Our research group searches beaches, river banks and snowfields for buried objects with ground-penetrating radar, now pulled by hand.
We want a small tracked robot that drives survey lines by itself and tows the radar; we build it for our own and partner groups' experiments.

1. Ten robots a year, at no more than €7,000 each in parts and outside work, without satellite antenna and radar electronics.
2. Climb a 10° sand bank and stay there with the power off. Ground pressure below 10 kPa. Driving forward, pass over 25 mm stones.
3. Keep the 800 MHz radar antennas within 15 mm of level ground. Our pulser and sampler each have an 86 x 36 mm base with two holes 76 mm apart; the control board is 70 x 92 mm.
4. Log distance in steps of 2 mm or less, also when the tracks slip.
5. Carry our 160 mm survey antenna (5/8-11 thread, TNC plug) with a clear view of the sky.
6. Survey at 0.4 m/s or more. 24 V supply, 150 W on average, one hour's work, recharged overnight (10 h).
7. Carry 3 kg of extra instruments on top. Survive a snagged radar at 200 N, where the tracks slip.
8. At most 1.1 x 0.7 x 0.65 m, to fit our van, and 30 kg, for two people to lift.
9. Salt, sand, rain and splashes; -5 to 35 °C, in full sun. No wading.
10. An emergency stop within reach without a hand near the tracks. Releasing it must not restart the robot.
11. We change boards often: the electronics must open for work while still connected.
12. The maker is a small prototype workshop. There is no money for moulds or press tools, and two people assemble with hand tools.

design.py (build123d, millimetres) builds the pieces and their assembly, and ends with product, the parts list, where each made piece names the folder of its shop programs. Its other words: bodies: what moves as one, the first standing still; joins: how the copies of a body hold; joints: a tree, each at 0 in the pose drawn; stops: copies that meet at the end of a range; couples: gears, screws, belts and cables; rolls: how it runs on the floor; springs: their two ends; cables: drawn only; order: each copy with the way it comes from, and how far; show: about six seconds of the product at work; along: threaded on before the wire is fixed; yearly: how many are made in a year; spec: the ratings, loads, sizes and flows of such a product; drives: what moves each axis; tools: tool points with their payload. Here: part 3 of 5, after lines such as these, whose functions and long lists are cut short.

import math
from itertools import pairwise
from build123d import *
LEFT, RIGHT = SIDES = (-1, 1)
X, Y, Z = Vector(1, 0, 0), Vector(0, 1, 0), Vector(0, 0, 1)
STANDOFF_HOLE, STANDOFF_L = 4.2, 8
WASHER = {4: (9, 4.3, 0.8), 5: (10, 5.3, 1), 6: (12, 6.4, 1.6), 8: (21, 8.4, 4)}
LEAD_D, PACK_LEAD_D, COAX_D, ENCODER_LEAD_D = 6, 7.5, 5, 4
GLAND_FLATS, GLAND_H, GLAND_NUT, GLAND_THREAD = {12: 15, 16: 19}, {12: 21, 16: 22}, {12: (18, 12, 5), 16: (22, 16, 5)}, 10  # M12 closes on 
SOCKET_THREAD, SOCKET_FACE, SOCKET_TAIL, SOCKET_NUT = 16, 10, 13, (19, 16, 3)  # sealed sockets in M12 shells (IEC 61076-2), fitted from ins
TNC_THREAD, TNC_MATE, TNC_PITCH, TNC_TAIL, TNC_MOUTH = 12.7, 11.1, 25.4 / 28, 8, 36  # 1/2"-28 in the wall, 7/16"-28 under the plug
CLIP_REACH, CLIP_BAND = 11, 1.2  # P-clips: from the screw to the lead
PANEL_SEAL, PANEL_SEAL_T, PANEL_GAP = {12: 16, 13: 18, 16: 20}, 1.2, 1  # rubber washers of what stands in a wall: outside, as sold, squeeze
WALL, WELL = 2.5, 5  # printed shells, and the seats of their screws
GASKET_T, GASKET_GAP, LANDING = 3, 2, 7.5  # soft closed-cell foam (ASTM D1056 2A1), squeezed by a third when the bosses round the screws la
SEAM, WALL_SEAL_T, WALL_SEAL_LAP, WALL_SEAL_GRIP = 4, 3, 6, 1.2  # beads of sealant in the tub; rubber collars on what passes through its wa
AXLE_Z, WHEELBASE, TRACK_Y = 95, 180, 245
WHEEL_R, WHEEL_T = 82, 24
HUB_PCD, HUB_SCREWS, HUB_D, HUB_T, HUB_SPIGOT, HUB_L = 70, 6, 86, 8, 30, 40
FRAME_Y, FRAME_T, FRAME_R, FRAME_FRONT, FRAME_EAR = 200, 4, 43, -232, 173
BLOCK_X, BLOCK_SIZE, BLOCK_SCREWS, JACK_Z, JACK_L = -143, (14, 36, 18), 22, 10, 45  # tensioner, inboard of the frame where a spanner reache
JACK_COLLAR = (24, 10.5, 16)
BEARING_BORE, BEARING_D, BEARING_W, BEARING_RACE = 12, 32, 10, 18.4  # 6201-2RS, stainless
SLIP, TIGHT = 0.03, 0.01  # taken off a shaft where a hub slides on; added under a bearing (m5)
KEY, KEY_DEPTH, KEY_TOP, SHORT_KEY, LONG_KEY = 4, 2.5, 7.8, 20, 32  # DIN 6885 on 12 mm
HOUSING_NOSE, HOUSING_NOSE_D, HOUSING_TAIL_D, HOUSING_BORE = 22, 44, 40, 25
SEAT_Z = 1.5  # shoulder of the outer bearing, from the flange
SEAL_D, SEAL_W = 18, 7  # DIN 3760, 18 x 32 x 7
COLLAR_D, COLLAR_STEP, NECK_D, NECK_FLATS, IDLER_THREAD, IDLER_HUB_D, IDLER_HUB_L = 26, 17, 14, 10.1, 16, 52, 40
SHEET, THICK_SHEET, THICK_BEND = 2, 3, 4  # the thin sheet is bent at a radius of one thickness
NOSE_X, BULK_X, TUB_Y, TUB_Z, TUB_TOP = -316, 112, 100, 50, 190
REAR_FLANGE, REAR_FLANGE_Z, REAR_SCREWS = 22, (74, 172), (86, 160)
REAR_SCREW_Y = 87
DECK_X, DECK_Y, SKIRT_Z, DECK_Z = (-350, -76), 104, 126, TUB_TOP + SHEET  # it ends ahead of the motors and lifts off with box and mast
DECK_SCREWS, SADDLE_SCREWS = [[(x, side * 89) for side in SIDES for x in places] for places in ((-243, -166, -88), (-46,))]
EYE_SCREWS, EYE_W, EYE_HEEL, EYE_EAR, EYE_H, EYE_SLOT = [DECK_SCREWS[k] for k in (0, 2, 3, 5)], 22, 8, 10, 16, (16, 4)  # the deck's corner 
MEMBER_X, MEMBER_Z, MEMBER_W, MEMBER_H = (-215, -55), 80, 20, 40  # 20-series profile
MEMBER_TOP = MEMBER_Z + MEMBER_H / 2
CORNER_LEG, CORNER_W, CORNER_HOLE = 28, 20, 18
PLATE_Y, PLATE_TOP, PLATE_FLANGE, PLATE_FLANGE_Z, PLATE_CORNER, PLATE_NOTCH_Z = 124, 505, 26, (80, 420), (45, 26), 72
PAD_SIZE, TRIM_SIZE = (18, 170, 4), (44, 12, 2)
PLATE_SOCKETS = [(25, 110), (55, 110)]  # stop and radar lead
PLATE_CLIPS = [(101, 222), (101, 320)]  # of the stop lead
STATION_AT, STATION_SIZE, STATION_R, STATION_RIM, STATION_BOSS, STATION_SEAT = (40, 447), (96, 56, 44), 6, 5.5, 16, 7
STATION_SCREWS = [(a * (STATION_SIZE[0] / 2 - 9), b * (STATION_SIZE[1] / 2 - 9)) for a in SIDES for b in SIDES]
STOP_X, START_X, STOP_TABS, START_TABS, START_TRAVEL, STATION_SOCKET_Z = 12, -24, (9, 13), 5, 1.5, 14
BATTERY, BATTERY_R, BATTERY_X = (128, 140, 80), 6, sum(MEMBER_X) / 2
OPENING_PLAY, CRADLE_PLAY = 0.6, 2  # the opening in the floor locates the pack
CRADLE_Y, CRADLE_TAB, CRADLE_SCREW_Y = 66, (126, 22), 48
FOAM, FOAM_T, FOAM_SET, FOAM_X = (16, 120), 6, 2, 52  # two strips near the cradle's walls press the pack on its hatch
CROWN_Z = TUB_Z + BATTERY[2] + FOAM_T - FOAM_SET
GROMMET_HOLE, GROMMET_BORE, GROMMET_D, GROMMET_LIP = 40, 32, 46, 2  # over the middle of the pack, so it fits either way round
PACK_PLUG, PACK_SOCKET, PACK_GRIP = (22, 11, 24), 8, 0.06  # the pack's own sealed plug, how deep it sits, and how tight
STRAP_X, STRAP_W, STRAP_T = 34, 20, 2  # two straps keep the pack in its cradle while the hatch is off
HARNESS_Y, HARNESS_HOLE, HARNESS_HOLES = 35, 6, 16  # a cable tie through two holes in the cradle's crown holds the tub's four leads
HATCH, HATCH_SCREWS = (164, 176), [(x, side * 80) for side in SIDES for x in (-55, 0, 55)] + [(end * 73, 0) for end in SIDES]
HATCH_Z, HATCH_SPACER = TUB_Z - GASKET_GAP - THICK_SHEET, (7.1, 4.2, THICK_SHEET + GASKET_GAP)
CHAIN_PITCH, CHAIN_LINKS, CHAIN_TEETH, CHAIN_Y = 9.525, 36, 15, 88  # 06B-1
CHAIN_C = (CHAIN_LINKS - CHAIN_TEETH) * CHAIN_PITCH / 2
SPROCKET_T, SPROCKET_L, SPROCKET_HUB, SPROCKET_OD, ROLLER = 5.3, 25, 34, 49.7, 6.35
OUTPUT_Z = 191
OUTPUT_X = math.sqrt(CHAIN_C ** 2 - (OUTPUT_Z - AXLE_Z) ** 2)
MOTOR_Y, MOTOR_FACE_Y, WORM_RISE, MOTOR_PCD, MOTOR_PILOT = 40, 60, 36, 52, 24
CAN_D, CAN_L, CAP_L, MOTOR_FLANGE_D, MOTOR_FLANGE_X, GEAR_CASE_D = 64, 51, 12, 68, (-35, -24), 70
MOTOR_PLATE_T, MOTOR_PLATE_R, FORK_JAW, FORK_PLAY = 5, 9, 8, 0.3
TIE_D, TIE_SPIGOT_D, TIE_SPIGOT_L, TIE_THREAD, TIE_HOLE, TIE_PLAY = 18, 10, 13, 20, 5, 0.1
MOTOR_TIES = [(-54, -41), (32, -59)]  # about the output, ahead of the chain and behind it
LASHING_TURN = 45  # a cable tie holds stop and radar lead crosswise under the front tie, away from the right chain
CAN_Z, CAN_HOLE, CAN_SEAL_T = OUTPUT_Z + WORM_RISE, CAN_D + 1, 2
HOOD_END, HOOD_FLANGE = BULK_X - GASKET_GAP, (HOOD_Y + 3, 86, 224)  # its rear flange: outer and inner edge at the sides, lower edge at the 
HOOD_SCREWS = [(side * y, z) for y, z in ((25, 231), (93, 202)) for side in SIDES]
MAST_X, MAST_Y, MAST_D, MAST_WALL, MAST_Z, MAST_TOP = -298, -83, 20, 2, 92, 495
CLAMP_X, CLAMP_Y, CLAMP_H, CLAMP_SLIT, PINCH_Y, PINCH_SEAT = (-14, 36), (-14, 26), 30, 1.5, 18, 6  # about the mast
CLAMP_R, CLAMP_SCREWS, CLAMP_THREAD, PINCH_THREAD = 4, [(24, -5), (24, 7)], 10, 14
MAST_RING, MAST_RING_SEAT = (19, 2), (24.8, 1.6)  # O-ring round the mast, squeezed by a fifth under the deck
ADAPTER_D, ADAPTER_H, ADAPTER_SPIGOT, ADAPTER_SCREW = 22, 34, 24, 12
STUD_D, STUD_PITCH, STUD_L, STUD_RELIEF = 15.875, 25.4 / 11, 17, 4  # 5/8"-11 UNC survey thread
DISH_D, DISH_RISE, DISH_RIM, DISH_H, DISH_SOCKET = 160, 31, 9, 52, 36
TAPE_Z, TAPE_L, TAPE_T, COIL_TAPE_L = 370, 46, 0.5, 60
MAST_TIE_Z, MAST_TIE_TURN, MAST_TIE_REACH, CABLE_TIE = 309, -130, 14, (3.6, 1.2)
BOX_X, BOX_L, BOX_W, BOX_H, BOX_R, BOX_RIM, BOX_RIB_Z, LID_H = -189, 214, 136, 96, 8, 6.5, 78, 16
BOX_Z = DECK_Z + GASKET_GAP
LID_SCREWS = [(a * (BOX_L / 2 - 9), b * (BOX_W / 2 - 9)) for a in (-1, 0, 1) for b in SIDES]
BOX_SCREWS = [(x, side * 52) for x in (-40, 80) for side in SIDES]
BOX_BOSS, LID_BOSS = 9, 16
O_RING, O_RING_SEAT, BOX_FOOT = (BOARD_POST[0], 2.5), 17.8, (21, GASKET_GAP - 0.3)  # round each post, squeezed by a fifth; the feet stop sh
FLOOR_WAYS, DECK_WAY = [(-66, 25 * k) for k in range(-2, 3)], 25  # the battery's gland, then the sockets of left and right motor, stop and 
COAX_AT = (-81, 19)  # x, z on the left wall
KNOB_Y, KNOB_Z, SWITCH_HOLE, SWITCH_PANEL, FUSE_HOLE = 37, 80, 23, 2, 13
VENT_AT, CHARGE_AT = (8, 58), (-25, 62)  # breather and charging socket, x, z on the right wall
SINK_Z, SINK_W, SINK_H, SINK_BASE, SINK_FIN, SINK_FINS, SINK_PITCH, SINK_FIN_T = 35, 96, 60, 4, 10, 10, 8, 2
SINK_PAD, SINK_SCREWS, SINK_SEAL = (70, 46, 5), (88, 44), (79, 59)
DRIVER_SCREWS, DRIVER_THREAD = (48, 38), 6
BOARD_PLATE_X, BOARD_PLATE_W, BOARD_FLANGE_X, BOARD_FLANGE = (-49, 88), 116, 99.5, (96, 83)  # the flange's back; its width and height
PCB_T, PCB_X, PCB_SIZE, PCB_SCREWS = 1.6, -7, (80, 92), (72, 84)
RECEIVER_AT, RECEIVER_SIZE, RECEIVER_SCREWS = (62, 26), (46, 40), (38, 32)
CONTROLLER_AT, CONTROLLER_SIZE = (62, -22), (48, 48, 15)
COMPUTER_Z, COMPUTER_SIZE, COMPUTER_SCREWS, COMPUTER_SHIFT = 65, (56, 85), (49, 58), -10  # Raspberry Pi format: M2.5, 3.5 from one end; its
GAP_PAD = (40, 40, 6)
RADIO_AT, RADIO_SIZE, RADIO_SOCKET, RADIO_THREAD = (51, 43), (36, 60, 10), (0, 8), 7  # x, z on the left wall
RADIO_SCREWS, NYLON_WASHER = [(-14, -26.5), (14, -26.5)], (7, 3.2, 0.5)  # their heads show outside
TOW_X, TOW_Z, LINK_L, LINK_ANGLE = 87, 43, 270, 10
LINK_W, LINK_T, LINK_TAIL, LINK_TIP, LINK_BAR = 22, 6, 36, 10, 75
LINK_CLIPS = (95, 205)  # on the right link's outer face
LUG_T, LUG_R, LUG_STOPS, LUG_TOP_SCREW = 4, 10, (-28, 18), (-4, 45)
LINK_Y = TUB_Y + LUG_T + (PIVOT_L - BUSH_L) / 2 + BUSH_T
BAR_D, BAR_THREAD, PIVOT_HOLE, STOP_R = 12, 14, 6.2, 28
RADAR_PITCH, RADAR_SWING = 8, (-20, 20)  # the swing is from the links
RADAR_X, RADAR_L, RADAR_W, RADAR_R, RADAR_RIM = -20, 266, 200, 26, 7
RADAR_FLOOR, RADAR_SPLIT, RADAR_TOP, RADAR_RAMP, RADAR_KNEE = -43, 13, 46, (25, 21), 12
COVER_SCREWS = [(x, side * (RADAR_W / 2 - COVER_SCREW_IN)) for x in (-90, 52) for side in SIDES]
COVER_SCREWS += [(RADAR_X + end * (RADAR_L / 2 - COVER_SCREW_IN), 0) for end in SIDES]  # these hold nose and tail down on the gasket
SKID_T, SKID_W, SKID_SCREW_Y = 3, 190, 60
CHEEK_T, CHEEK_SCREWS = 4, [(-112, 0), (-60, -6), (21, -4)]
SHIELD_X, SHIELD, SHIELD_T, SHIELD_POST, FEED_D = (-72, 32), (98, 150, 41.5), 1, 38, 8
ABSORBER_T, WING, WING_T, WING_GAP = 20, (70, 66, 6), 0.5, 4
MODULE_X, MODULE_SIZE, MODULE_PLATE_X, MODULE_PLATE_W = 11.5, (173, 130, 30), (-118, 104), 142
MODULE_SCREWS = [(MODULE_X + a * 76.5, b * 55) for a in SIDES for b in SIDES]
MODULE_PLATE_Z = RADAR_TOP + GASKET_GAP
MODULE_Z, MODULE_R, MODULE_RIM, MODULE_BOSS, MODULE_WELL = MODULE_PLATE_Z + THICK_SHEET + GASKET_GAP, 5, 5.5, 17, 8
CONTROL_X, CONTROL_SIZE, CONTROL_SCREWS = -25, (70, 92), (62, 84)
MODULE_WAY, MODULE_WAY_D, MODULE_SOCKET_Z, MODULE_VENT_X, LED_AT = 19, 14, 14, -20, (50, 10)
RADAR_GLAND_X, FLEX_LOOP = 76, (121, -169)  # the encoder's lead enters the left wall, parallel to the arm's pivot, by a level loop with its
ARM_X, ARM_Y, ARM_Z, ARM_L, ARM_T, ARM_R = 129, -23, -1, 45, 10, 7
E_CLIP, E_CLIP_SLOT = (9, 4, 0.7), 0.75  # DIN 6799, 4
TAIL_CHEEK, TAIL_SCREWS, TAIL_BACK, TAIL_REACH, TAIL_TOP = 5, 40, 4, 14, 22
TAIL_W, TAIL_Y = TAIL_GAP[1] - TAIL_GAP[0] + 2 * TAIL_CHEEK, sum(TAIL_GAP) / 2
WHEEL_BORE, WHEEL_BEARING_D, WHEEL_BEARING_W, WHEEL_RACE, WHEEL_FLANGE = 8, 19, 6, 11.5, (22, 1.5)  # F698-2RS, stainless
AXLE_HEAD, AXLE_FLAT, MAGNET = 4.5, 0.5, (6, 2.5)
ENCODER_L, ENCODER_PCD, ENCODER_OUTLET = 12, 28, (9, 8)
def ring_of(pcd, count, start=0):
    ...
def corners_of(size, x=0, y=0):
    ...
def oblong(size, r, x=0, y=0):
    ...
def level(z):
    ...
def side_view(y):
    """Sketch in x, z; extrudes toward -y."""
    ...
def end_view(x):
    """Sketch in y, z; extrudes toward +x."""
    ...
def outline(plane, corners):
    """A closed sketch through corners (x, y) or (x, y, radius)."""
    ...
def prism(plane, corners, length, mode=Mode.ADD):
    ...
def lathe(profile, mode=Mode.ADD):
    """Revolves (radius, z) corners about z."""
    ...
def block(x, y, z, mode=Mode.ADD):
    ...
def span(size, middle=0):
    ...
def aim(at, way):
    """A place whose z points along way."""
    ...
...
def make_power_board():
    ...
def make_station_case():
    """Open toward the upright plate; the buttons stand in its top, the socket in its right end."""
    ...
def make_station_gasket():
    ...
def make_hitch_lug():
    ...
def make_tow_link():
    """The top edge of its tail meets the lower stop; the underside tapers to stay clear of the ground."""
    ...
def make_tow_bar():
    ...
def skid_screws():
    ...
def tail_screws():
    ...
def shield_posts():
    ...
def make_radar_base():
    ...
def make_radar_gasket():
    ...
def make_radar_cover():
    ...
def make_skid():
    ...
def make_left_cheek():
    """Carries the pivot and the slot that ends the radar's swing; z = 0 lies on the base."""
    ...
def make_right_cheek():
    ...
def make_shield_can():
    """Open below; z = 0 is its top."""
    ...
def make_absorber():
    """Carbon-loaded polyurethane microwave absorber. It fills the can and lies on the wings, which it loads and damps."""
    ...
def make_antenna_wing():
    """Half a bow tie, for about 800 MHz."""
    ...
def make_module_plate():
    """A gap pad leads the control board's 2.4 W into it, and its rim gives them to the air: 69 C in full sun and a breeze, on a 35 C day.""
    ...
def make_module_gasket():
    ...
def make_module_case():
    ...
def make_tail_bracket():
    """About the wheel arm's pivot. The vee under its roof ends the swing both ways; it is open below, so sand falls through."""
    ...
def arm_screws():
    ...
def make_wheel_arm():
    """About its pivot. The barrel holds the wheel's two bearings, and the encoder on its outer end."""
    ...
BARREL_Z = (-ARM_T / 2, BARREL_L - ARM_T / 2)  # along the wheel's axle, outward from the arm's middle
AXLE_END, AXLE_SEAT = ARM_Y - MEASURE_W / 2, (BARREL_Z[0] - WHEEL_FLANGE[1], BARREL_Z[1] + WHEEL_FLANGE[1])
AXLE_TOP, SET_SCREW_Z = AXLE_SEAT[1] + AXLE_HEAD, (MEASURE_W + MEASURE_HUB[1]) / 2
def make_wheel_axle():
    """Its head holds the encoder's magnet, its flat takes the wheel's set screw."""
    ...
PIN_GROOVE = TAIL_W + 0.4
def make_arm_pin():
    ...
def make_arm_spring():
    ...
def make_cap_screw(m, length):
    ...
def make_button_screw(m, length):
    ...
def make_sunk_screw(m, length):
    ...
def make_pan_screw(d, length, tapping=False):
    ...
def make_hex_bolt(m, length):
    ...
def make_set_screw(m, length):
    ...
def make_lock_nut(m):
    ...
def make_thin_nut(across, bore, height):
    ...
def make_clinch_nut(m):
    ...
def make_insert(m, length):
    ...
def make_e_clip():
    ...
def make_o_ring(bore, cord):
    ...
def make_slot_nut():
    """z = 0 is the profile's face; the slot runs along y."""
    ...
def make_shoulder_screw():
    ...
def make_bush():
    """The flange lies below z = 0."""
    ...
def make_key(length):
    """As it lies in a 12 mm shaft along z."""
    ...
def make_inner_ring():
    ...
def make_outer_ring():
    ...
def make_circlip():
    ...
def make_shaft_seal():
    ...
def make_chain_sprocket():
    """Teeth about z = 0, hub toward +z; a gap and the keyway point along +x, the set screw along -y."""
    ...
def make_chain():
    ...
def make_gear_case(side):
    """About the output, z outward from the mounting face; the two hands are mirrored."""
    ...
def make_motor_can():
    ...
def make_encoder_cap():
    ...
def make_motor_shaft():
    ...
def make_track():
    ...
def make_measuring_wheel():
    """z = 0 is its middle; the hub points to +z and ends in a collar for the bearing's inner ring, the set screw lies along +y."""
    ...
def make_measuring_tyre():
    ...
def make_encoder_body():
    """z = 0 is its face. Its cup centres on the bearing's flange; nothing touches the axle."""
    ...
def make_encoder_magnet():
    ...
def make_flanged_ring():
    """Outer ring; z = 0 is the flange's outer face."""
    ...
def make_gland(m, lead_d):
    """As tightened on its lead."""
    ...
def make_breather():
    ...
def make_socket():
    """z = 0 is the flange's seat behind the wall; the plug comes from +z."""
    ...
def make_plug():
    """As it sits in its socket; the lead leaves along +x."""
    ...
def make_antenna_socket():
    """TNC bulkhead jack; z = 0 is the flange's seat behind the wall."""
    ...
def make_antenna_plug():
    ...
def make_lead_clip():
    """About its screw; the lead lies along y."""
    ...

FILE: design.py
def pack_plug_outline(less=0):
    """Two cut corners key it."""
    a, b = (PACK_PLUG[0] - less) / 2, (PACK_PLUG[1] - less) / 2
    return [(-a, -b), (a - 3, -b), (a, 3 - b), (a, b - 3), (a - 3, b), (-a, b)]


def make_battery():
    with BuildPart() as pack:
        add(make_cased(BATTERY, BATTERY_R))
        prism(level(BATTERY[2] - PACK_SOCKET), pack_plug_outline(PACK_GRIP), PACK_SOCKET, Mode.SUBTRACT)
    return pack.part


def make_pack_plug():
    with BuildPart() as plug:
        prism(Plane.XY, pack_plug_outline(), PACK_PLUG[2])
    return plug.part


def make_battery_strap():
    """Round the pack and over the cradle; it closes under the pack."""
    pack, tab, foot, top = BATTERY[1] / 2, BATTERY[1] / 2 + CRADLE_PLAY + SHEET, CROWN_Z - CRADLE_TAB[1], CROWN_Z + SHEET
    with BuildPart() as strap:
        for t, mode in ((STRAP_T, Mode.ADD), (0, Mode.SUBTRACT)):
            half = [(pack + t, TUB_Z - t, t), (pack + t, TUB_Z + 6, 0), (tab + t, foot, 0), (tab + t, top + t, 2 * SHEET + t)]
            prism(end_view(-STRAP_W / 2), half + [(-y, z, r) for y, z, r in half[::-1]], STRAP_W, mode)
    return strap.part


def make_panel_seal(m):
    return ring(PANEL_SEAL[m], m, PANEL_SEAL_T)


def make_grommet():
    """z = 0 is the sheet's upper face."""
    bore, hole, rim, lip, r = GROMMET_BORE / 2, GROMMET_HOLE / 2, GROMMET_D / 2, GROMMET_LIP, 0.4 * GROMMET_LIP
    half = [(hole, 0), (rim, 0, r), (rim, lip, r), (bore, lip, r / 2)]
    with BuildPart() as grommet:
        lathe(half + [(c[0], -SHEET - c[1], *c[2:]) for c in half[::-1]])
    return grommet.part


def make_switch_body():
    r = SWITCH_HOLE / 2 - 0.15
    with BuildPart() as body:
        lathe([(0, -17), (r, -17), (r, 0), (13, 0), (13, 2.2, 1), (0, 2.2)])
        for side in SIDES:  # sprung wings, and push-on tabs
            prism(side_view(2.5), [(side * (r - 1), -SWITCH_PANEL), (side * (r + 0.7), -SWITCH_PANEL), (side * (r - 0.2), -16), (side * (r - 1), -16)], 5)
            block(span(6.3), span(0.8, side * 3.5), (-25, -16))
        Sphere(9.8, mode=Mode.SUBTRACT)
    return body.part


def make_switch_rocker():
    with BuildPart() as rocker:
        with Locations(Rot(10, 0, 0)):
            Sphere(9.6)
            with Locations((0, 0, 2), (0, 0, -25)):
                Box(20, 20, 20, align=(Align.CENTER, Align.CENTER, Align.MIN), mode=Mode.SUBTRACT)
    return rocker.part


def make_fuse_holder():
    with BuildPart() as holder:
        lathe([(0, -36), (5, -36), (5, -12), (FUSE_HOLE / 2, -12), (FUSE_HOLE / 2, 0), (9, 0), (9, 3), (7.5, 3), (7.5, 12, 1.5), (0, 12)])
        for y in (-3, 3):
            block(span(4.8), span(0.8, y), (-44, -35))
    return holder.part


def make_stop_body():
    with BuildPart() as body:
        lathe([(0, -9.5), (8, -9.5), (8, 0), (10, 0), (10, 5, 1.2), (6.7, 5), (6.7, 0), (0, 0)])
    return body.part


def make_stop_head():
    with BuildPart() as head:
        lathe([(0, 4), (6.55, 4), (6.55, 13), (15, 13, 1.5), (15, 27, 7), (0, 27)])
    return head.part


def make_stop_contacts():
    with BuildPart() as contacts:
        prism(level(-15.5), oblong((20, 20), 2), 6)
        block(span(17.3), span(17.8), (-28, -15.5))
        for x, y in corners_of(STOP_TABS):
            block(span(2.8, x), span(0.5, y), (-34, -28))
    return contacts.part


def make_start_body():
    with BuildPart() as body:
        lathe([(0, -18), (5.2, -18), (5.2, -12), (6, -12), (6, 0), (7, 0), (7, 1.5, 0.8), (4.6, 1.5), (4.6, -4), (0, -4)])
        for y in span(START_TABS):
            block(span(2.8), span(0.5, y), (-23, -18))
    return body.part


def make_start_cap():
    with BuildPart() as cap:
        lathe([(0, START_TRAVEL - 4), (4.5, START_TRAVEL - 4), (4.5, 1.8, 0.3), (0, 1.8)])
    return cap.part


def make_charge_socket():
    with BuildPart() as socket:
        lathe([(0, -14), (6, -14), (6, 0), (8, 0), (8, 2), (3.15, 2), (3.15, -8), (1.2, -8), (1.2, 1), (0, 1)])
        for y in span(7):
            block(span(2.2), span(0.4, y), (-18.5, -14))
    return socket.part


def make_cased(size, r=2, sockets=()):
    """A cased unit on z = 0, with keyed sockets sunk in its top."""
    with BuildPart() as unit:
        prism(Plane.XY, oblong(size[:2], r), size[2])
        fillet(unit.edges().group_by(Axis.Z)[-1], r / 2)
        for x, y in sockets:
            block(span(5, x), span(10, y), (size[2] - 3, size[2]), Mode.SUBTRACT)
    return unit.part


def make_flanged_unit(flange, body, screws, sockets, hole=3.2):
    """An electronic unit on a base plate or bare board, with sockets (x, y, height) on it."""
    with BuildPart() as unit:
        prism(Plane.XY, oblong(flange[:2], 2), flange[2])
        block(span(body[0]), span(body[1]), (flange[2], body[2]))
        for x, y, top in sockets:
            block(span(8, x), span(8, y), (flange[2], top))
            block(span(5, x), span(6, y), (top - 2, top), Mode.SUBTRACT)
        holes(on(0, screws), Z, hole, flange[2])
    return unit.part


def make_logging_computer():
    end = COMPUTER_SIZE[1] / 2
    with BuildPart() as computer:
        add(make_flanged_unit((*COMPUTER_SIZE, PCB_T), (16, 30, 4), corners_of(COMPUTER_SCREWS, 0, COMPUTER_SHIFT), COMPUTER_SOCKETS, 2.7))
        block(span(COMPUTER_SIZE[0] - 4), (end - 18, end + 2), (PCB_T, PCB_T + 16))  # USB and network ports
    return computer.part


def make_radio():
    """z = 0 lies on the wall; its aerial is in the upper half."""
    with BuildPart() as radio:
        add(make_cased(RADIO_SIZE, 2, [RADIO_SOCKET]))
        holes(on(0, RADIO_SCREWS), Z, 3, RADIO_THREAD)
    return radio.part


def make_gap_pad():
    with BuildPart() as pad:
        prism(Plane.XY, corners_of(GAP_PAD), GAP_PAD[2])
    return pad.part


def make_led():
    with BuildPart() as led:
        lathe([(0, 0), (2.9, 0), (2.9, 1), (2.5, 1), (2.5, 8.6, 2.4), (0, 8.6)])
        block(span(3), span(0.5), (-4, 0))
    return led.part


def make_dish_base():
    r = DISH_D / 2
    with BuildPart() as base:
        lathe([(STUD_D / 2, 0), (14, 0), (15, 3), (r - 6, DISH_RISE - 1), (r - 3, DISH_RISE), (r - 3, DISH_RISE + 4), (0, DISH_RISE + 4), (0, STUD_L + 3), (STUD_D / 2, STUD_L + 3)])
        rods([(DISH_SOCKET + 8, 0, 22)], Vector(-1, 0, -1), 14, 20)  # TNC socket with its plug
    return base.part


def make_dish_rim():
    r = DISH_D / 2
    with BuildPart() as rim:
        lathe([(r - 3, DISH_RISE), (r, DISH_RISE, 2), (r, DISH_RISE + DISH_RIM, 2), (r - 3, DISH_RISE + DISH_RIM)])
    return rim.part


def make_radome():
    r = DISH_D / 2 - 3
    with BuildPart() as dome:
        lathe([(0, DISH_RISE + 4), (r, DISH_RISE + 4), (r, DISH_RISE + DISH_RIM), (0.45 * r, DISH_H, 180), (0, DISH_H)])
    return dome.part

def make_wrap(size, r, length, t):
    """Tape or a tie, as wound round an oblong bundle."""
    with BuildPart() as wrap:
        prism(level(-length / 2), oblong((size[0] + 2 * t, size[1] + 2 * t), r + t), length)
        prism(level(-length / 2), oblong(size, r), length, Mode.SUBTRACT)
    return wrap.part


def make_mast_tie():
    """Round the mast and the antenna's lead, which lies toward +x."""
    (width, t), r = CABLE_TIE, MAST_D / 2
    with BuildPart() as tie:
        for grow, mode in ((t, Mode.ADD), (0, Mode.SUBTRACT)):
            with BuildSketch(level(-width / 2)):
                Circle(r + grow)
                add(outline(Plane.XY, [(r / 2, -r / 2 - 3 - grow), (MAST_TIE_REACH + 3.5 + grow, -3.5 - grow, 3 + grow), (MAST_TIE_REACH + 3.5 + grow, 3.5 + grow, 3 + grow), (r / 2, r / 2 + 3 + grow)]))
            extrude(amount=width, mode=mode)
        block((-r - 5, -r - t / 2), span(5), span(width + 2))  # its head
    return tie.part


HARNESS_SIZE = (2 * LEAD_D, SHEET + STRAP_T + 2 * LEAD_D)  # two layers of two leads lie on the battery's straps
LASHING_SIZE = (TIE_D / math.cos(math.radians(LASHING_TURN)) + CABLE_TIE[0], TIE_D + LEAD_D)


def make_lead_tie(size, lower, upper):
    """A cable tie, pulled round an oblong bundle; lower and upper are the radii of its corners."""
    width, t = CABLE_TIE
    with BuildPart() as tie:
        for grow, mode in ((t, Mode.ADD), (0, Mode.SUBTRACT)):
            corners = corners_of([side + 2 * grow for side in size])
            prism(level(-width / 2), [(*p, r + grow) for p, r in zip(corners, (lower, lower, upper, upper))], width, mode)
        block((size[0] / 2 + t, size[0] / 2 + t + 4), span(5), span(width + 2))  # its head
    return tie.part


def make_coil_tape():
    """Wound round the coil; its end is stuck down on the deck."""
    x, y, z = COIL_TAPE.position
    with BuildPart() as tape:
        add(make_wrap((13, 12), 6, COIL_TAPE_L, TAPE_T).moved(COIL_TAPE))
        block((x, x + 26), (y + 6.2, y + 6.2 + TAPE_T), (DECK_Z, z))
        block((x, x + 26), (y + 6.2, y + 26), (DECK_Z, DECK_Z + TAPE_T))
    return tape.part


def make_edge_trim():
    length, height, t = TRIM_SIZE
    with BuildPart() as trim:
        prism(side_view(length / 2), [(-t, t - height), (0.2, t - height), (0, 0), (THICK_SHEET, 0), (THICK_SHEET - 0.2, t - height), (THICK_SHEET + t, t - height), (THICK_SHEET + t, t, 2), (-t, t, 2)], length)
    return trim.part


# ---------------------------------------------------------------- places

def out(side, x, y, z):
    """A place y from the middle on that side, its z pointing outward."""
    return Location((x, side * y, z), (-90 * side, 0, 0))


def inward(side, x, y, z):
    return Location((x, side * y, z), (90 * side, 0, 0))


def flat(side, x, y, z, t):
    """A flat piece t thick that stands upright from y outward."""
    return Location((x, side * (y + t / 2) + t / 2, z), (90, 0, 0))


def chain_place(side):
    return Plane((0, side * CHAIN_Y, AXLE_Z), x_dir=(OUTPUT_X, 0, OUTPUT_Z - AXLE_Z), z_dir=-side * Y).location


def sprocket_places(side):
    return [chain_place(side) * Rot(0, 0, 90), chain_place(side) * Pos(CHAIN_C, 0, 0) * Rot(0, 0, 90 - 180 / CHAIN_TEETH)]


def shaft_place(side, y, motor=False):
    """On the drive axle or the motor's output, x toward the keyway, z outward."""
    return sprocket_places(side)[motor] * Rot(180, 0, 0) * Pos(0, 0, y - CHAIN_Y)


def point(place, *at):
    return tuple((place * Pos(*at)).position)


def pointing(place, *way):
    return tuple(Vector(point(place, *way)) - place.position)


def bulkhead(at, way, toward=X, t=WALL):
    """Of a socket that is fitted from behind a wall, whose outer face passes through at. Its plug's lead leaves toward."""
    return Plane(Vector(at) - way * (t + PANEL_GAP), x_dir=toward, z_dir=way).location


BOX = Pos(BOX_X, 0, BOX_Z)
BOX_FRONT = BOX_X - BOX_L / 2
SINK = Plane((BOX_FRONT - GASKET_GAP, 0, BOX_Z + SINK_Z), x_dir=Y, z_dir=-X).location
DRIVER = SINK * Pos(0, 0, -SINK_PAD[2]) * Rot(180, 0, 0)
SWITCH, FUSE = [Plane((BOX_FRONT - gap, side * KNOB_Y, BOX_Z + KNOB_Z), x_dir=Y, z_dir=-X).location for side, gap in ((RIGHT, 0), (LEFT, PANEL_GAP))]
VENT, CHARGE = [BOX * out(RIGHT, x, BOX_W / 2 + PANEL_GAP, z) for x, z in (VENT_AT, CHARGE_AT)]
COAX = BOX * bulkhead((COAX_AT[0], -BOX_W / 2, COAX_AT[1]), -Y)
PLATE_BACK = BULK_X + THICK_SHEET
STATION = Plane((PLATE_BACK + GASKET_GAP, *STATION_AT), x_dir=Y, z_dir=X).location
STOP, START = [STATION * Pos(x, 0, STATION_SIZE[2] + PANEL_GAP) for x in (STOP_X, START_X)]
ON_WALL, BEHIND_WALL = Pos(0, 0, -PANEL_GAP), aim((0, 0, -PANEL_GAP - WALL), -Z)  # where a fitting's seal and nut lie
BOARD_Z = BOX_BOSS + STANDOFF_L
PCB = BOX * Pos(PCB_X, 0, BOARD_Z)
RECEIVER = BOX * Pos(*RECEIVER_AT, BOARD_Z)
CONTROLLER = BOX * Pos(*CONTROLLER_AT, BOX_BOSS + THICK_SHEET)
COMPUTER = BOX * Plane((BOARD_FLANGE_X - STANDOFF_L, 0, COMPUTER_Z), x_dir=-Y, z_dir=-X).location
RADIO = BOX * Plane((RADIO_AT[0], WALL - BOX_W / 2, RADIO_AT[1]), x_dir=-X, z_dir=Y).location
DISH = Pos(MAST_X, MAST_Y, MAST_TOP + ADAPTER_H)
LINKS = Location((TOW_X, 0, TOW_Z), (0, -LINK_ANGLE, 0))
RADAR = Location(point(LINKS, LINK_L, 0, 0), (0, -RADAR_PITCH, 0))
MODULE = RADAR * Pos(0, 0, MODULE_Z)
ARM = RADAR * Pos(ARM_X, ARM_Y, ARM_Z)
AXLE = ARM * Location((ARM_L, 0, 0), (90, 0, 0))
ENCODER = AXLE * Pos(0, 0, BARREL_Z[1])
PIN = ARM * Location((0, TAIL_Y + TAIL_W / 2, 0), (90, 0, -90))
MEASURE = RADAR * Location((ARM_X + ARM_L, 0, ARM_Z), (90, 0, 0))
SHIELD_TOP = RADAR_FLOOR + WALL + SHIELD[2]
PACK_GLAND = BOX * Location((*FLOOR_WAYS[0], -PANEL_GAP), (180, 0, 0))
BOX_WAYS = [BOX * bulkhead((x, y, 0), -Z, -X) for x, y in FLOOR_WAYS[1:]]
PLATE_WAYS = [bulkhead((PLATE_BACK, *p), X, toward, THICK_SHEET) for p, toward in zip(PLATE_SOCKETS, (Z, Y))]
STATION_WAY = STATION * bulkhead((STATION_SIZE[0] / 2, 0, STATION_SOCKET_Z), X, -Y)
RADAR_WAY = MODULE * bulkhead((MODULE_WAY, MODULE_SIZE[1] / 2, MODULE_SOCKET_Z), Y)
WAYS = {"Motor": BOX_WAYS[:2], "Stop": [BOX_WAYS[2], PLATE_WAYS[0], STATION_WAY], "Radar": [BOX_WAYS[3], PLATE_WAYS[1], RADAR_WAY]}
GLAND = RADAR * out(LEFT, RADAR_GLAND_X, RADAR_W / 2 + PANEL_GAP, ARM_Z)
VENTS = [VENT, MODULE * out(RIGHT, MODULE_VENT_X, MODULE_SIZE[1] / 2 + PANEL_GAP, MODULE_SOCKET_Z)]
CLIPS = [Plane((PLATE_BACK, *p), x_dir=-Y, z_dir=X).location for p in PLATE_CLIPS] + [LINKS * Plane((x, LINK_Y + LINK_T, 0), x_dir=-Z, z_dir=Y).location for x in LINK_CLIPS]
SLOT_Y = [-(TUB_Y - SHEET - CORNER_HOLE), -CRADLE_SCREW_Y, CRADLE_SCREW_Y, TUB_Y - SHEET - CORNER_HOLE]
CORNERS = [Location((x, side * (TUB_Y - SHEET), MEMBER_TOP), (0, 0, 90 - 90 * side)) for side in SIDES for x in MEMBER_X]
PACK = Pos(BATTERY_X, 0, TUB_Z + BATTERY[2] - PACK_SOCKET)
DRIVER_SOCKETS = [(-15, 0, 17), (15, 0, 17), (0, 9, 17), (-28, 0, 17), (15, 10, 17)]  # motors, supply, signal, enable
RECEIVER_SOCKETS = [(-9, 8, 9), (8, 8, 9)]
CONTROLLER_SOCKETS = [(-16, 8), (-16, -10), (14, 12), (14, -10), (0, 4)]  # power board, driver, receiver, radio, computer
CONTROL_SOCKETS = [(-14, -14, 9), (14, 14, 9), (26, -24, 9), (26, 24, 9), (24, -37, 9)]  # pulser, sampler, encoder, radar lead, lamp
COMPUTER_SOCKETS = [(-18, 0, 12), (18, 0, 12)]  # supply and radar traces, position
CONTROL = RADAR * Pos(CONTROL_X, 0, MODULE_PLATE_Z + STANDOFF_L)
FRONT_ENDS = [RADAR * Pos(x, 0, SHIELD_TOP) for x in SHIELD_X]
MAST_TAPE = Location((MAST_X + 1, MAST_Y - 6, TAPE_Z), (0, 0, math.degrees(math.atan2(-6, 1))))
MAST_TIE = Location((MAST_X, MAST_Y, MAST_TIE_Z), (0, 0, MAST_TIE_TURN))
HARNESS_TIE = end_view(BATTERY_X).location * Pos(HARNESS_Y, CROWN_Z + HARNESS_SIZE[1] / 2)
LASHING = Location((OUTPUT_X + MOTOR_TIES[0][0], HARNESS_Y, OUTPUT_Z + MOTOR_TIES[0][1] - LEAD_D / 2), (90, LASHING_TURN, 0))
COIL_TAPE = Location((-216, -104, 226), (0, 104, 0))

if __name__ == "__main__":
    inner_ring, outer_ring, frame, housing, shaft, hub, drive_wheel = make_inner_ring(), make_outer_ring(), make_crawler_frame(), make_axle_housing(), make_drive_shaft(), make_drive_hub(), make_drive_wheel()
    track, sprocket, clinch_4, clinch_5, insert_4, standoff = make_track(), make_chain_sprocket(), make_clinch_nut(4), make_clinch_nut(5), make_insert(4, 8), ring(STANDOFF_HOLE, 3, STANDOFF_L)
    washer_5, board_screw, short_key, shoulder_screw = ring(*WASHER[5]), make_pan_screw(3, 6), make_key(SHORT_KEY), make_shoulder_screw()
    members, housing_screws, block_screws, shoe_screws = frame_screws()
    axle_bearings = [out(s, 0, y, AXLE_Z) for s in SIDES for y in (FRAME_Y + HOUSING_TAIL, FRAME_Y + SEAT_Z)]
    idler_bearings = [out(s, -WHEELBASE, y - BEARING_W / 2, AXLE_Z) for s in SIDES for y in span(IDLER_HUB_L - BEARING_W, TRACK_Y)]
    motor_faces = [out(s, OUTPUT_X, MOTOR_FACE_Y, OUTPUT_Z) for s in SIDES]
    cans = [aim(p, -X) for p in cans_at(OUTPUT_X + MOTOR_FLANGE_X[0])]
    cradle_screws = [Pos(x, y, MEMBER_TOP + SHEET) for x in MEMBER_X for y in span(2 * CRADLE_SCREW_Y)]
    hub_screws = [shaft_place(s, WHEEL_Y + WHEEL_T) * Pos(*p) for s in SIDES for p in ring_of(HUB_PCD, HUB_SCREWS)]
    jacks = [aim((-WHEELBASE + JACK_COLLAR[0] / 2 + JACK_L, s * (FRAME_Y - JACK_Z), AXLE_Z), X) for s in SIDES]
    wheel_bearings = [AXLE * aim((0, 0, z), way) for z, way in zip(AXLE_SEAT, (Z, -Z))]
    socket, plug, ways = make_socket(), make_plug(), sum(WAYS.values(), [])
    control_posts = [CONTROL * Pos(*p, -STANDOFF_L) for p in corners_of(CONTROL_SCREWS)]
    computer_posts = [BOX * aim((BOARD_FLANGE_X, *p), -X) for p in computer_standoffs()]
    radio_screws = [RADIO * aim((*p, -WALL), -Z) for p in RADIO_SCREWS]

    def at(places, piece):
        return [place * piece for place in places]

    def both(x, y, z, how=out):
        return [how(s, x, y, z) for s in SIDES]

    def ties(y):
        return [out(s, OUTPUT_X + x, y, OUTPUT_Z + z) for s in SIDES for x, z in MOTOR_TIES]

    assembly = Compound(children=[
        Pos(0, 0, 0) * make_tub(),  # Tub-1
        *at([aim((x, y, TUB_TOP - SHEET), -Z) for x, y in DECK_SCREWS + SADDLE_SCREWS], clinch_4),  # Tub nut
        *at([aim((BULK_X - SHEET, s * REAR_SCREW_Y, z), -X) for s in SIDES for z in REAR_SCREWS], clinch_5),  # Rear nut
        *at([Location((x, 0, MEMBER_Z), (90, 0, 0)) for x in MEMBER_X], make_cross_member()),  # Cross member
        *at([Pos(x, y, MEMBER_TOP) for x in MEMBER_X for y in SLOT_Y], make_slot_nut()),  # Slot nut
        *at([out(s, x, TUB_Y, MEMBER_Z) for s in SIDES for x in MEMBER_X], make_member_seal()),  # Member seal
        *at(both(0, TUB_Y, AXLE_Z), make_housing_seal()),  # Housing seal
        *at([Pos(0, s * (TUB_Y - SHEET - SEAM / 2), 0) for s in SIDES], make_nose_seam()),  # Nose seam
        *at(CORNERS, make_corner_bracket()),  # Corner bracket
        *at([c * aim((0, -THICK_SHEET, CORNER_HOLE), -Y) for c in CORNERS], clinch_5),  # Corner nut
        *at([c * Pos(0, -CORNER_HOLE, THICK_SHEET) for c in CORNERS], make_button_screw(5, 8)),  # Corner screw
        *at([c * aim((0, SHEET, CORNER_HOLE), Y) for c in CORNERS], make_button_screw(5, 8)),  # Side screw
        Pos(BATTERY_X, 0, MEMBER_TOP) * make_battery_cradle(),  # Battery cradle-1
        *at(cradle_screws, washer_5),  # Cradle washer
        *at([p * Pos(0, 0, 1) for p in cradle_screws], make_cap_screw(5, 8)),  # Cradle screw
        Pos(BATTERY_X, 0, CROWN_Z + SHEET) * make_grommet(),  # Grommet-1
        *at([Pos(x, 0, CROWN_Z - FOAM_T) for x in span(2 * FOAM_X, BATTERY_X)], make_battery_pad()),  # Battery pad
        Pos(BATTERY_X, 0, TUB_Z) * make_battery(),  # Battery-1
        PACK * make_pack_plug(),  # Pack plug-1
        *at([Pos(x, 0, 0) for x in span(2 * STRAP_X, BATTERY_X)], make_battery_strap()),  # Battery strap
        Pos(BATTERY_X, 0, HATCH_Z) * make_battery_hatch(),  # Battery hatch-1
        Pos(BATTERY_X, 0, HATCH_Z + THICK_SHEET) * make_hatch_gasket(),  # Hatch gasket-1
        *at([Pos(BATTERY_X + x, y, HATCH_Z) for x, y in HATCH_SCREWS], ring(*HATCH_SPACER)),  # Hatch spacer
        *at([Pos(BATTERY_X + x, y, TUB_Z + SHEET) for x, y in HATCH_SCREWS], clinch_4),  # Hatch nut
        *at([aim((BATTERY_X + x, y, HATCH_Z), -Z) for x, y in HATCH_SCREWS], make_button_screw(4, 10)),  # Hatch screw

        *at([flat(s, 0, FRAME_Y, AXLE_Z, FRAME_T) for s in SIDES], frame),  # Crawler frame
        *at([out(s, x, FRAME_OUT, AXLE_Z + z) for s in SIDES for x, z in members], make_cap_screw(5, 16)),  # Frame screw
        *at(both(0, FRAME_Y, AXLE_Z), housing),  # Axle housing
        *at([out(s, x, FRAME_OUT, AXLE_Z + z) for s in SIDES for x, z in housing_screws], make_cap_screw(5, 12)),  # Housing screw
        *at(axle_bearings, inner_ring),  # Axle inner ring
        *at(axle_bearings, outer_ring),  # Axle outer ring
        *at(both(0, SLEEVE_Y, AXLE_Z), make_circlip()),  # Circlip
        *at(both(0, FRAME_Y + HOUSING_NOSE - SEAL_W, AXLE_Z), make_shaft_seal()),  # Shaft seal
        *at([shaft_place(s, 0) for s in SIDES], shaft),  # Drive shaft
        *at(both(0, SLEEVE_Y, AXLE_Z), make_seal_sleeve()),  # Seal sleeve
        *at(both(0, SPACER_Y, AXLE_Z), make_sprocket_spacer()),  # Sprocket spacer
        *at([shaft_place(s, KEY_Y[1][0]) for s in SIDES], make_key(LONG_KEY)),  # Hub key
        *at([shaft_place(s, HUB_Y) for s in SIDES], hub),  # Drive hub
        *at([shaft_place(s, WHEEL_Y) for s in SIDES], drive_wheel),  # Drive wheel
        *at(hub_screws, washer_5),  # Wheel washer
        *at([p * Pos(0, 0, 1) for p in hub_screws], make_button_screw(5, 35)),  # Wheel screw
        *at(both(0, HUB_Y + HUB_L, AXLE_Z), ring(*WASHER[8])),  # Hub washer
        *at(both(0, HUB_Y + HUB_L + WASHER[8][2], AXLE_Z), make_lock_nut(8)),  # Hub nut
        *at(both(-WHEELBASE, FRAME_OUT, AXLE_Z), make_idler_axle()),  # Idler axle
        *at(both(-WHEELBASE, FRAME_Y, AXLE_Z, inward), make_jack_collar()),  # Jack collar
        *at(both(-WHEELBASE, FRAME_Y - JACK_COLLAR[2], AXLE_Z, inward), make_lock_nut(10)),  # Axle nut
        *at(idler_bearings, inner_ring),  # Idler inner ring
        *at(idler_bearings, outer_ring),  # Idler outer ring
        *at(both(-WHEELBASE, TRACK_Y - IDLER_SPACER[2] / 2, AXLE_Z), make_idler_spacer()),  # Idler spacer
        *at(both(-WHEELBASE, TRACK_Y, AXLE_Z), make_idler_wheel()),  # Idler wheel
        *at(both(-WHEELBASE, TRACK_Y + IDLER_HUB_L / 2, AXLE_Z), make_lock_nut(10)),  # Idler nut
        *at(both(BLOCK_X, FRAME_Y, AXLE_Z, inward), make_tensioner_block()),  # Tensioner block
        *at([out(s, x, FRAME_OUT, AXLE_Z + z) for s in SIDES for x, z in block_screws], make_cap_screw(5, 16)),  # Block screw
        *at(jacks, make_hex_bolt(6, JACK_L)),  # Jack screw
        *at([aim((BLOCK_X + BLOCK_SIZE[0] / 2, s * (FRAME_Y - JACK_Z), AXLE_Z), X) for s in SIDES], make_thin_nut(10, 6, 3)),  # Jack nut
        *at([Plane((-WHEELBASE / 2, s * FRAME_OUT, AXLE_Z), x_dir=-s * X, z_dir=s * Y).location for s in SIDES], make_guide_shoe()),  # Guide shoe
        *at([inward(s, x, FRAME_Y, AXLE_Z + z) for s in SIDES for x, z in shoe_screws], make_cap_screw(5, 16)),  # Shoe screw
        *at([Location((0, s * TRACK_Y, AXLE_Z), (90, 0, 0)) for s in SIDES], track),  # Track

        Pos(0, 0, 0) * make_upright_plate(),  # Upright plate-1
        *at([aim((PLATE_BACK, s * REAR_SCREW_Y, z), X) for s in SIDES for z in REAR_SCREWS], make_button_screw(5, 10)),  # Plate screw
        Pos(0, 0, 0) * make_rear_seam(),  # Rear seam-1
        Location((PLATE_BACK - PLATE_FLANGE + PAD_SIZE[0] / 2, PLATE_Y - THICK_SHEET, PLATE_FLANGE_Z[1] - PAD_SIZE[1] / 2), (90, 0, 0)) * make_flange_pad(),  # Flange pad-1
        Pos(BULK_X, 0, PLATE_TOP) * make_edge_trim(),  # Edge trim-1
        *at([flat(s, OUTPUT_X, MOTOR_FACE_Y, OUTPUT_Z, MOTOR_PLATE_T) for s in SIDES], make_motor_plate()),  # Motor plate
        *at(ties(0)[:2], make_motor_tie()),  # Motor tie
        *at(ties(MOTOR_FACE_Y + MOTOR_PLATE_T), make_tie_spacer()),  # Tie spacer
        *at(ties(TUB_Y), ring(*WASHER[6])),  # Tie washer
        *at(ties(TUB_Y + WASHER[6][2]), make_hex_bolt(6, 45)),  # Tie screw
        motor_faces[0] * make_gear_case(LEFT),  # Left gear case-1
        motor_faces[1] * make_gear_case(RIGHT),  # Right gear case-1
        *at(cans, make_motor_can()),  # Motor can
        *at([p * Pos(0, 0, CAN_L) for p in cans], make_encoder_cap()),  # Encoder cap
        *at([shaft_place(s, MOTOR_FACE_Y, True) for s in SIDES], make_motor_shaft()),  # Motor shaft
        *at([f * Pos(*p, MOTOR_PLATE_T) for f in motor_faces for p in ring_of(MOTOR_PCD, 3)], make_cap_screw(5, 12)),  # Motor screw
        *at([shaft_place(s, KEY_Y[0][0], motor) for s in SIDES for motor in (False, True)], short_key),  # Sprocket key
        *at([p for s in SIDES for p in sprocket_places(s)], sprocket),  # Chain sprocket
        *at([p * aim((0, -(BEARING_BORE - SLIP) / 2 - 10, SPROCKET_L / 2), -Y) for s in SIDES for p in sprocket_places(s)], make_set_screw(5, 10)),  # Sprocket screw
        *at([chain_place(s) for s in SIDES], make_chain()),  # Chain
        Pos(0, 0, 0) * make_motor_saddle(),  # Motor saddle-1
        end_view(GABLE_X - CAN_SEAL_T).location * make_can_seal(),  # Can seal-1
        *at([Pos(x, y, SADDLE_TOP) for x, y in SADDLE_SCREWS], make_button_screw(4, 8)),  # Saddle screw
        Pos(0, 0, 0) * make_drive_hood(),  # Drive hood-1
        end_view(HOOD_END).location * make_hood_gasket(),  # Hood gasket-1
        *at([aim((PLATE_BACK, *p), X) for p in HOOD_SCREWS], make_pan_screw(3.5, 16, True)),  # Hood screw

        STATION * Pos(0, 0, -GASKET_GAP) * make_station_gasket(),  # Station gasket-1
        STATION * make_station_case(),  # Station case-1
        *at([STATION * Pos(x, y, STATION_SEAT) for x, y in STATION_SCREWS], make_cap_screw(4, 12)),  # Station screw
        STOP * make_stop_body(),  # Stop button-1
        STOP * make_stop_head(),  # Stop head-1
        STOP * BEHIND_WALL * ring(20, 16, 4),  # Stop button nut-1
        STOP * make_stop_contacts(),  # Stop contacts-1
        START * make_start_body(),  # Start button-1
        START * make_start_cap(),  # Start cap-1
        START * BEHIND_WALL * make_thin_nut(14, 12, 3),  # Start button nut-1

        PACK_GLAND * make_gland(16, PACK_LEAD_D),  # Battery gland-1
        PACK_GLAND * BEHIND_WALL * make_thin_nut(*GLAND_NUT[16]),  # Battery gland nut-1
        *at(WAYS["Motor"], socket),  # Motor socket
        *at(WAYS["Motor"], plug),  # Motor plug
        *at(WAYS["Stop"], socket),  # Stop socket
        *at(WAYS["Stop"], plug),  # Stop plug
        *at(WAYS["Radar"], socket),  # Radar socket
        *at(WAYS["Radar"], plug),  # Radar plug
        *at([p * Pos(0, 0, PANEL_GAP + (THICK_SHEET if p in PLATE_WAYS else WALL)) for p in ways], make_thin_nut(*SOCKET_NUT)),  # Socket nut
        *at([*ways, STOP * ON_WALL, PACK_GLAND * ON_WALL], make_panel_seal(16)),  # Large seal
        COAX * make_antenna_socket(),  # Antenna socket-1
        COAX * make_panel_seal(13),  # Antenna seal-1
        COAX * Pos(0, 0, PANEL_GAP + WALL) * make_thin_nut(16, TNC_THREAD, 3),  # Antenna nut-1
        COAX * make_antenna_plug(),  # Antenna plug-1
        GLAND * make_gland(12, ENCODER_LEAD_D),  # Small gland-1
        *at(VENTS, make_breather()),  # Breather
        *at([p * BEHIND_WALL for p in (*VENTS, GLAND)], make_thin_nut(*GLAND_NUT[12])),  # Small gland nut
        *at([p * ON_WALL for p in (*VENTS, GLAND, CHARGE, START)], make_panel_seal(12)),  # Small seal
        *at(CLIPS, make_lead_clip()),  # Lead clip
        *at([p * Pos(0, 0, 2 * CLIP_BAND) for p in CLIPS], ring(*WASHER[4])),  # Clip washer
        *at([p * Pos(0, 0, 2 * CLIP_BAND + WASHER[4][2]) for p in CLIPS], make_button_screw(4, 6)),  # Clip screw
        HARNESS_TIE * make_lead_tie(HARNESS_SIZE, 0.5, LEAD_D / 2),  # Harness tie-1
        LASHING * make_lead_tie(LASHING_SIZE, TIE_D / 2, TIE_D / 2),  # Lead tie-1

        Pos(0, 0, 0) * make_deck(),  # Deck-1
        *at([Location((x, y, DECK_Z), (0, 0, 180 * (y > 0))) for x, y in EYE_SCREWS], make_strap_eye()),  # Strap eye
        *at([Pos(*p, DECK_Z + SHEET * (p in EYE_SCREWS)) for p in DECK_SCREWS], make_button_screw(4, 10)),  # Deck screw
        *at([aim((BOX_X + x, y, TUB_TOP), -Z) for x, y in BOX_SCREWS], clinch_4),  # Deck nut
        Pos(BOX_X, 0, DECK_Z) * make_deck_gasket(),  # Deck gasket-1
        Pos(MAST_X, MAST_Y, TUB_TOP) * make_mast_clamp(),  # Mast clamp-1
        Pos(MAST_X, MAST_Y, TUB_TOP - MAST_RING_SEAT[1] / 2) * make_o_ring(*MAST_RING),  # Mast seal-1
        *at([Pos(MAST_X + x, MAST_Y + y, DECK_Z) for x, y in CLAMP_SCREWS], make_button_screw(4, 10)),  # Clamp screw
        aim((MAST_X + CLAMP_X[0] + PINCH_SEAT, MAST_Y + PINCH_Y, TUB_TOP - CLAMP_H / 2), -X) * make_cap_screw(5, 20),  # Pinch screw-1
        Pos(MAST_X, MAST_Y, MAST_Z) * make_mast(),  # Mast-1
        Pos(MAST_X, MAST_Y, MAST_TOP) * make_mast_adapter(),  # Mast adapter-1
        aim((MAST_X - MAST_D / 2, MAST_Y, MAST_TOP - ADAPTER_SCREW), -X) * make_button_screw(4, 12),  # Adapter screw-1

        DISH * make_dish_base(),  # Antenna base-1
        DISH * make_dish_rim(),  # Antenna rim-1
        DISH * make_radome(),  # Radome-1
        MAST_TAPE * make_wrap((MAST_D + 2 * math.hypot(1, 6), MAST_D), MAST_D / 2, TAPE_L, TAPE_T),  # Mast tape-1
        Pos(0, 0, 0) * make_coil_tape(),  # Coil tape-1
        MAST_TIE * make_mast_tie(),  # Cable tie-1

        BOX * make_control_box(),  # Control box-1
        *at([BOX * Pos(x, y, BOX_H) for x, y in LID_SCREWS], insert_4),  # Lid insert
        *at([BOX * aim(p, -X) for p in sink_screws()], make_insert(3, 6)),  # Sink insert
        SINK * Pos(0, 0, -GASKET_GAP) * make_sink_gasket(),  # Sink gasket-1
        SINK * make_heat_sink(),  # Heat sink-1
        *at([SINK * Pos(*p, SINK_BASE) for p in corners_of(SINK_SCREWS)], make_cap_screw(3, 10)),  # Sink screw
        DRIVER * make_flanged_unit((68, 44, 3), (64, 30, 11), corners_of(DRIVER_SCREWS), DRIVER_SOCKETS),  # Motor driver-1
        *at([DRIVER * Pos(*p, 3) for p in corners_of(DRIVER_SCREWS)], make_pan_screw(3, 8)),  # Driver screw
        FUSE * ON_WALL * make_panel_seal(FUSE_HOLE),  # Holder seal-1
        SWITCH * make_switch_body(),  # Main switch-1
        SWITCH * make_switch_rocker(),  # Switch rocker-1
        FUSE * make_fuse_holder(),  # Fuse holder-1
        FUSE * BEHIND_WALL * make_thin_nut(17, FUSE_HOLE, 4),  # Fuse holder nut-1
        CHARGE * make_charge_socket(),  # Charging socket-1
        CHARGE * BEHIND_WALL * make_thin_nut(14, 12, 4.3),  # Charging socket nut-1
        *at([BOX * Pos(x, y, -GASKET_GAP) for x, y in BOX_SCREWS], make_board_post()),  # Board post
        *at([BOX * Pos(x, y, -GASKET_GAP / 2) for x, y in BOX_SCREWS], make_o_ring(*O_RING)),  # Floor seal
        BOX * Pos(0, 0, BOX_BOSS) * make_board_plate(),  # Board plate-1
        *at([BOX * Pos(x, y, BOX_BOSS + THICK_SHEET) for x, y in BOX_SCREWS], make_cap_screw(4, 20)),  # Box screw
        *at([BOX * Pos(x, y, BOX_BOSS) for x, y in board_standoffs()], standoff),  # Board standoff
        *at([BOX * Pos(x, y, BOARD_Z + PCB_T) for x, y in board_standoffs()], board_screw),  # Board screw
        PCB * make_power_board(),  # Power board-1
        RECEIVER * make_flanged_unit((*RECEIVER_SIZE, PCB_T), (17, 22, 4), corners_of(RECEIVER_SCREWS), RECEIVER_SOCKETS),  # Satellite receiver-1
        CONTROLLER * make_cased(CONTROLLER_SIZE, 4, CONTROLLER_SOCKETS),  # Navigation controller-1
        *at(computer_posts, ring(STANDOFF_HOLE, 2.5, STANDOFF_L)),  # Computer standoff
        *at([p * Pos(0, 0, STANDOFF_L + PCB_T) for p in computer_posts], make_pan_screw(2.5, 6)),  # Computer screw
        COMPUTER * make_logging_computer(),  # Logging computer-1
        RADIO * make_radio(),  # Radio-1
        *at(radio_screws, ring(*NYLON_WASHER)),  # Radio washer
        *at([p * Pos(0, 0, NYLON_WASHER[2]) for p in radio_screws], make_pan_screw(3, 8)),  # Radio screw
        BOX * Pos(0, 0, BOX_H) * make_box_gasket(),  # Box gasket-1
        BOX * Pos(0, 0, BOX_H + GASKET_GAP) * make_box_lid(),  # Box lid-1
        *at([BOX * Pos(x, y, BOX_H + GASKET_GAP + LID_H - WELL) for x, y in LID_SCREWS], make_cap_screw(4, 20)),  # Lid screw

        *at([flat(s, TOW_X, TUB_Y, TOW_Z, LUG_T) for s in SIDES], make_hitch_lug()),  # Hitch lug
        *at([out(s, TOW_X + x, TUB_Y + LUG_T, TOW_Z + z) for s in SIDES for x, z in lug_screws()], make_cap_screw(5, 16)),  # Lug screw
        *at([inward(s, TOW_X + x, TUB_Y - SHEET, TOW_Z + z) for s in SIDES for x, z in lug_screws()], make_lock_nut(5)),  # Lug nut
        *at(both(TOW_X, TUB_Y + LUG_T, TOW_Z) + [RADAR * p for p in both(0, RADAR_W / 2 + CHEEK_T, 0)], shoulder_screw),  # Pivot screw
        *at(both(TOW_X, TUB_Y, TOW_Z, inward), make_lock_nut(6)),  # Pivot nut
        *at([LINKS * flat(s, 0, LINK_Y, 0, LINK_T) for s in SIDES], make_tow_link()),  # Tow link
        *at([LINKS * out(s, x, LINK_Y, 0) for s in SIDES for x in (0, LINK_L)], make_bush()),  # Link bush
        *at([LINKS * p for p in both(LINK_L - STOP_R, LINK_Y, 0, inward)], make_cap_screw(4, 6)),  # Stop screw
        LINKS * Location((LINK_BAR, 0, 0), (90, 0, 0)) * make_tow_bar(),  # Tow bar-1
        *at([LINKS * p for p in both(LINK_BAR, LINK_Y + LINK_T, 0)], make_button_screw(6, 16)),  # Bar screw

        RADAR * make_radar_base(),  # Radar base-1
        *at([RADAR * p for p in both(0, RADAR_W / 2, 0)], make_insert(6, 10)),  # Pivot insert
        *at([RADAR * out(s, x, RADAR_W / 2, z) for s in SIDES for x, z in CHEEK_SCREWS], insert_4),  # Cheek insert
        *at([RADAR * aim(p, X) for p in tail_screws()], insert_4),  # Tail insert
        *at([RADAR * aim(p, normal) for p, normal in skid_screws()], make_insert(3, 6)),  # Skid insert
        RADAR * make_skid(),  # Skid-1
        *at([RADAR * aim(p + normal * SKID_T, normal) for p, normal in skid_screws()], make_sunk_screw(3, 8)),  # Skid screw
        RADAR * out(LEFT, 0, RADAR_W / 2, 0) * make_left_cheek(),  # Left cheek-1
        RADAR * out(RIGHT, 0, RADAR_W / 2, 0) * make_right_cheek(),  # Right cheek-1
        *at([RADAR * out(s, x, RADAR_W / 2 + CHEEK_T, z) for s in SIDES for x, z in CHEEK_SCREWS], make_sunk_screw(4, 12)),  # Cheek screw
        *at([RADAR * Location((x, s * WING_GAP / 2, RADAR_FLOOR + WALL), (0, 0, 90 - 90 * s)) for x in SHIELD_X for s in SIDES], make_antenna_wing()),  # Antenna wing
        *at([RADAR * Pos(x, 0, RADAR_FLOOR + WALL + WING_T + k * ABSORBER_T) for x in SHIELD_X for k in (0, 1)], make_absorber()),  # Absorber
        *at(FRONT_ENDS, make_shield_can()),  # Shield can
        FRONT_ENDS[0] * make_flanged_unit((86, 36, 2), (62, 36, 14), [(x, 0) for x in span(2 * SHIELD_POST)], [(0, 0, 17)]),  # Radar pulser-1
        FRONT_ENDS[1] * make_flanged_unit((86, 36, 2), (62, 36, 14), [(x, 0) for x in span(2 * SHIELD_POST)], [(-13, 0, 17)]),  # Radar sampler-1
        *at([RADAR * Pos(x, y, SHIELD_TOP + 2) for x, y in shield_posts()], make_pan_screw(2.9, 13, True)),  # Shield screw
        RADAR * Pos(0, 0, RADAR_SPLIT) * make_radar_gasket(),  # Radar gasket-1
        RADAR * make_radar_cover(),  # Radar cover-1
        *at([RADAR * Pos(x, y, RADAR_SPLIT + WELL) for x, y in COVER_SCREWS], make_pan_screw(3.5, 16, True)),  # Cover screw
        *at([RADAR * Pos(0, 0, z) for z in (RADAR_TOP, MODULE_Z - GASKET_GAP)], make_module_gasket()),  # Module gasket
        RADAR * Pos(0, 0, MODULE_PLATE_Z) * make_module_plate(),  # Module plate-1
        *at(control_posts, standoff),  # Module standoff
        *at([p * Pos(0, 0, STANDOFF_L + PCB_T) for p in control_posts], board_screw),  # Module board screw
        *at([p * Pos(0, 0, THICK_SHEET - STANDOFF_L) for p in (CONTROL, COMPUTER)], make_gap_pad()),  # Gap pad
        CONTROL * make_flanged_unit((*CONTROL_SIZE, PCB_T), (16, 60, 5), corners_of(CONTROL_SCREWS), CONTROL_SOCKETS),  # Radar control board-1
        MODULE * make_module_case(),  # Module case-1
        MODULE * out(LEFT, LED_AT[0], MODULE_SIZE[1] / 2 - WALL - 1, LED_AT[1]) * make_led(),  # Status lamp-1
        *at([MODULE * Pos(x, y, MODULE_SIZE[2] - MODULE_WELL) for x, y in MODULE_SCREWS], make_pan_screw(3.5, 38, True)),  # Module screw
        ARM * make_tail_bracket(),  # Tail bracket-1
        *at([RADAR * Pos(TAIL_BACK, 0, 0) * aim(p, X) for p in tail_screws()], make_button_screw(4, 12)),  # Tail screw
        PIN * make_arm_pin(),  # Arm pin-1
        PIN * Pos(0, 0, PIN_GROOVE + (E_CLIP_SLOT - E_CLIP[2]) / 2) * make_e_clip(),  # Pin clip-1
        ARM * make_wheel_arm(),  # Wheel arm-1
        ARM * make_arm_spring(),  # Arm spring-1
        *at(wheel_bearings, ring(WHEEL_RACE, WHEEL_BORE, WHEEL_BEARING_W)),  # Wheel inner ring
        *at(wheel_bearings, make_flanged_ring()),  # Wheel outer ring
        AXLE * make_wheel_axle(),  # Wheel axle-1
        AXLE * Pos(0, 0, AXLE_TOP) * make_encoder_magnet(),  # Encoder magnet-1
        ENCODER * make_encoder_body(),  # Wheel encoder-1
        *at([ENCODER * Pos(*p, ENCODER_L) for p in arm_screws()], make_pan_screw(2.9, 22, True)),  # Encoder screw
        MEASURE * make_measuring_wheel(),  # Measuring wheel-1
        MEASURE * make_measuring_tyre(),  # Measuring tyre-1
        MEASURE * aim((0, WHEEL_BORE / 2 - AXLE_FLAT + 6, SET_SCREW_Z), Y) * make_set_screw(4, 6),  # Wheel set screw-1
    ])
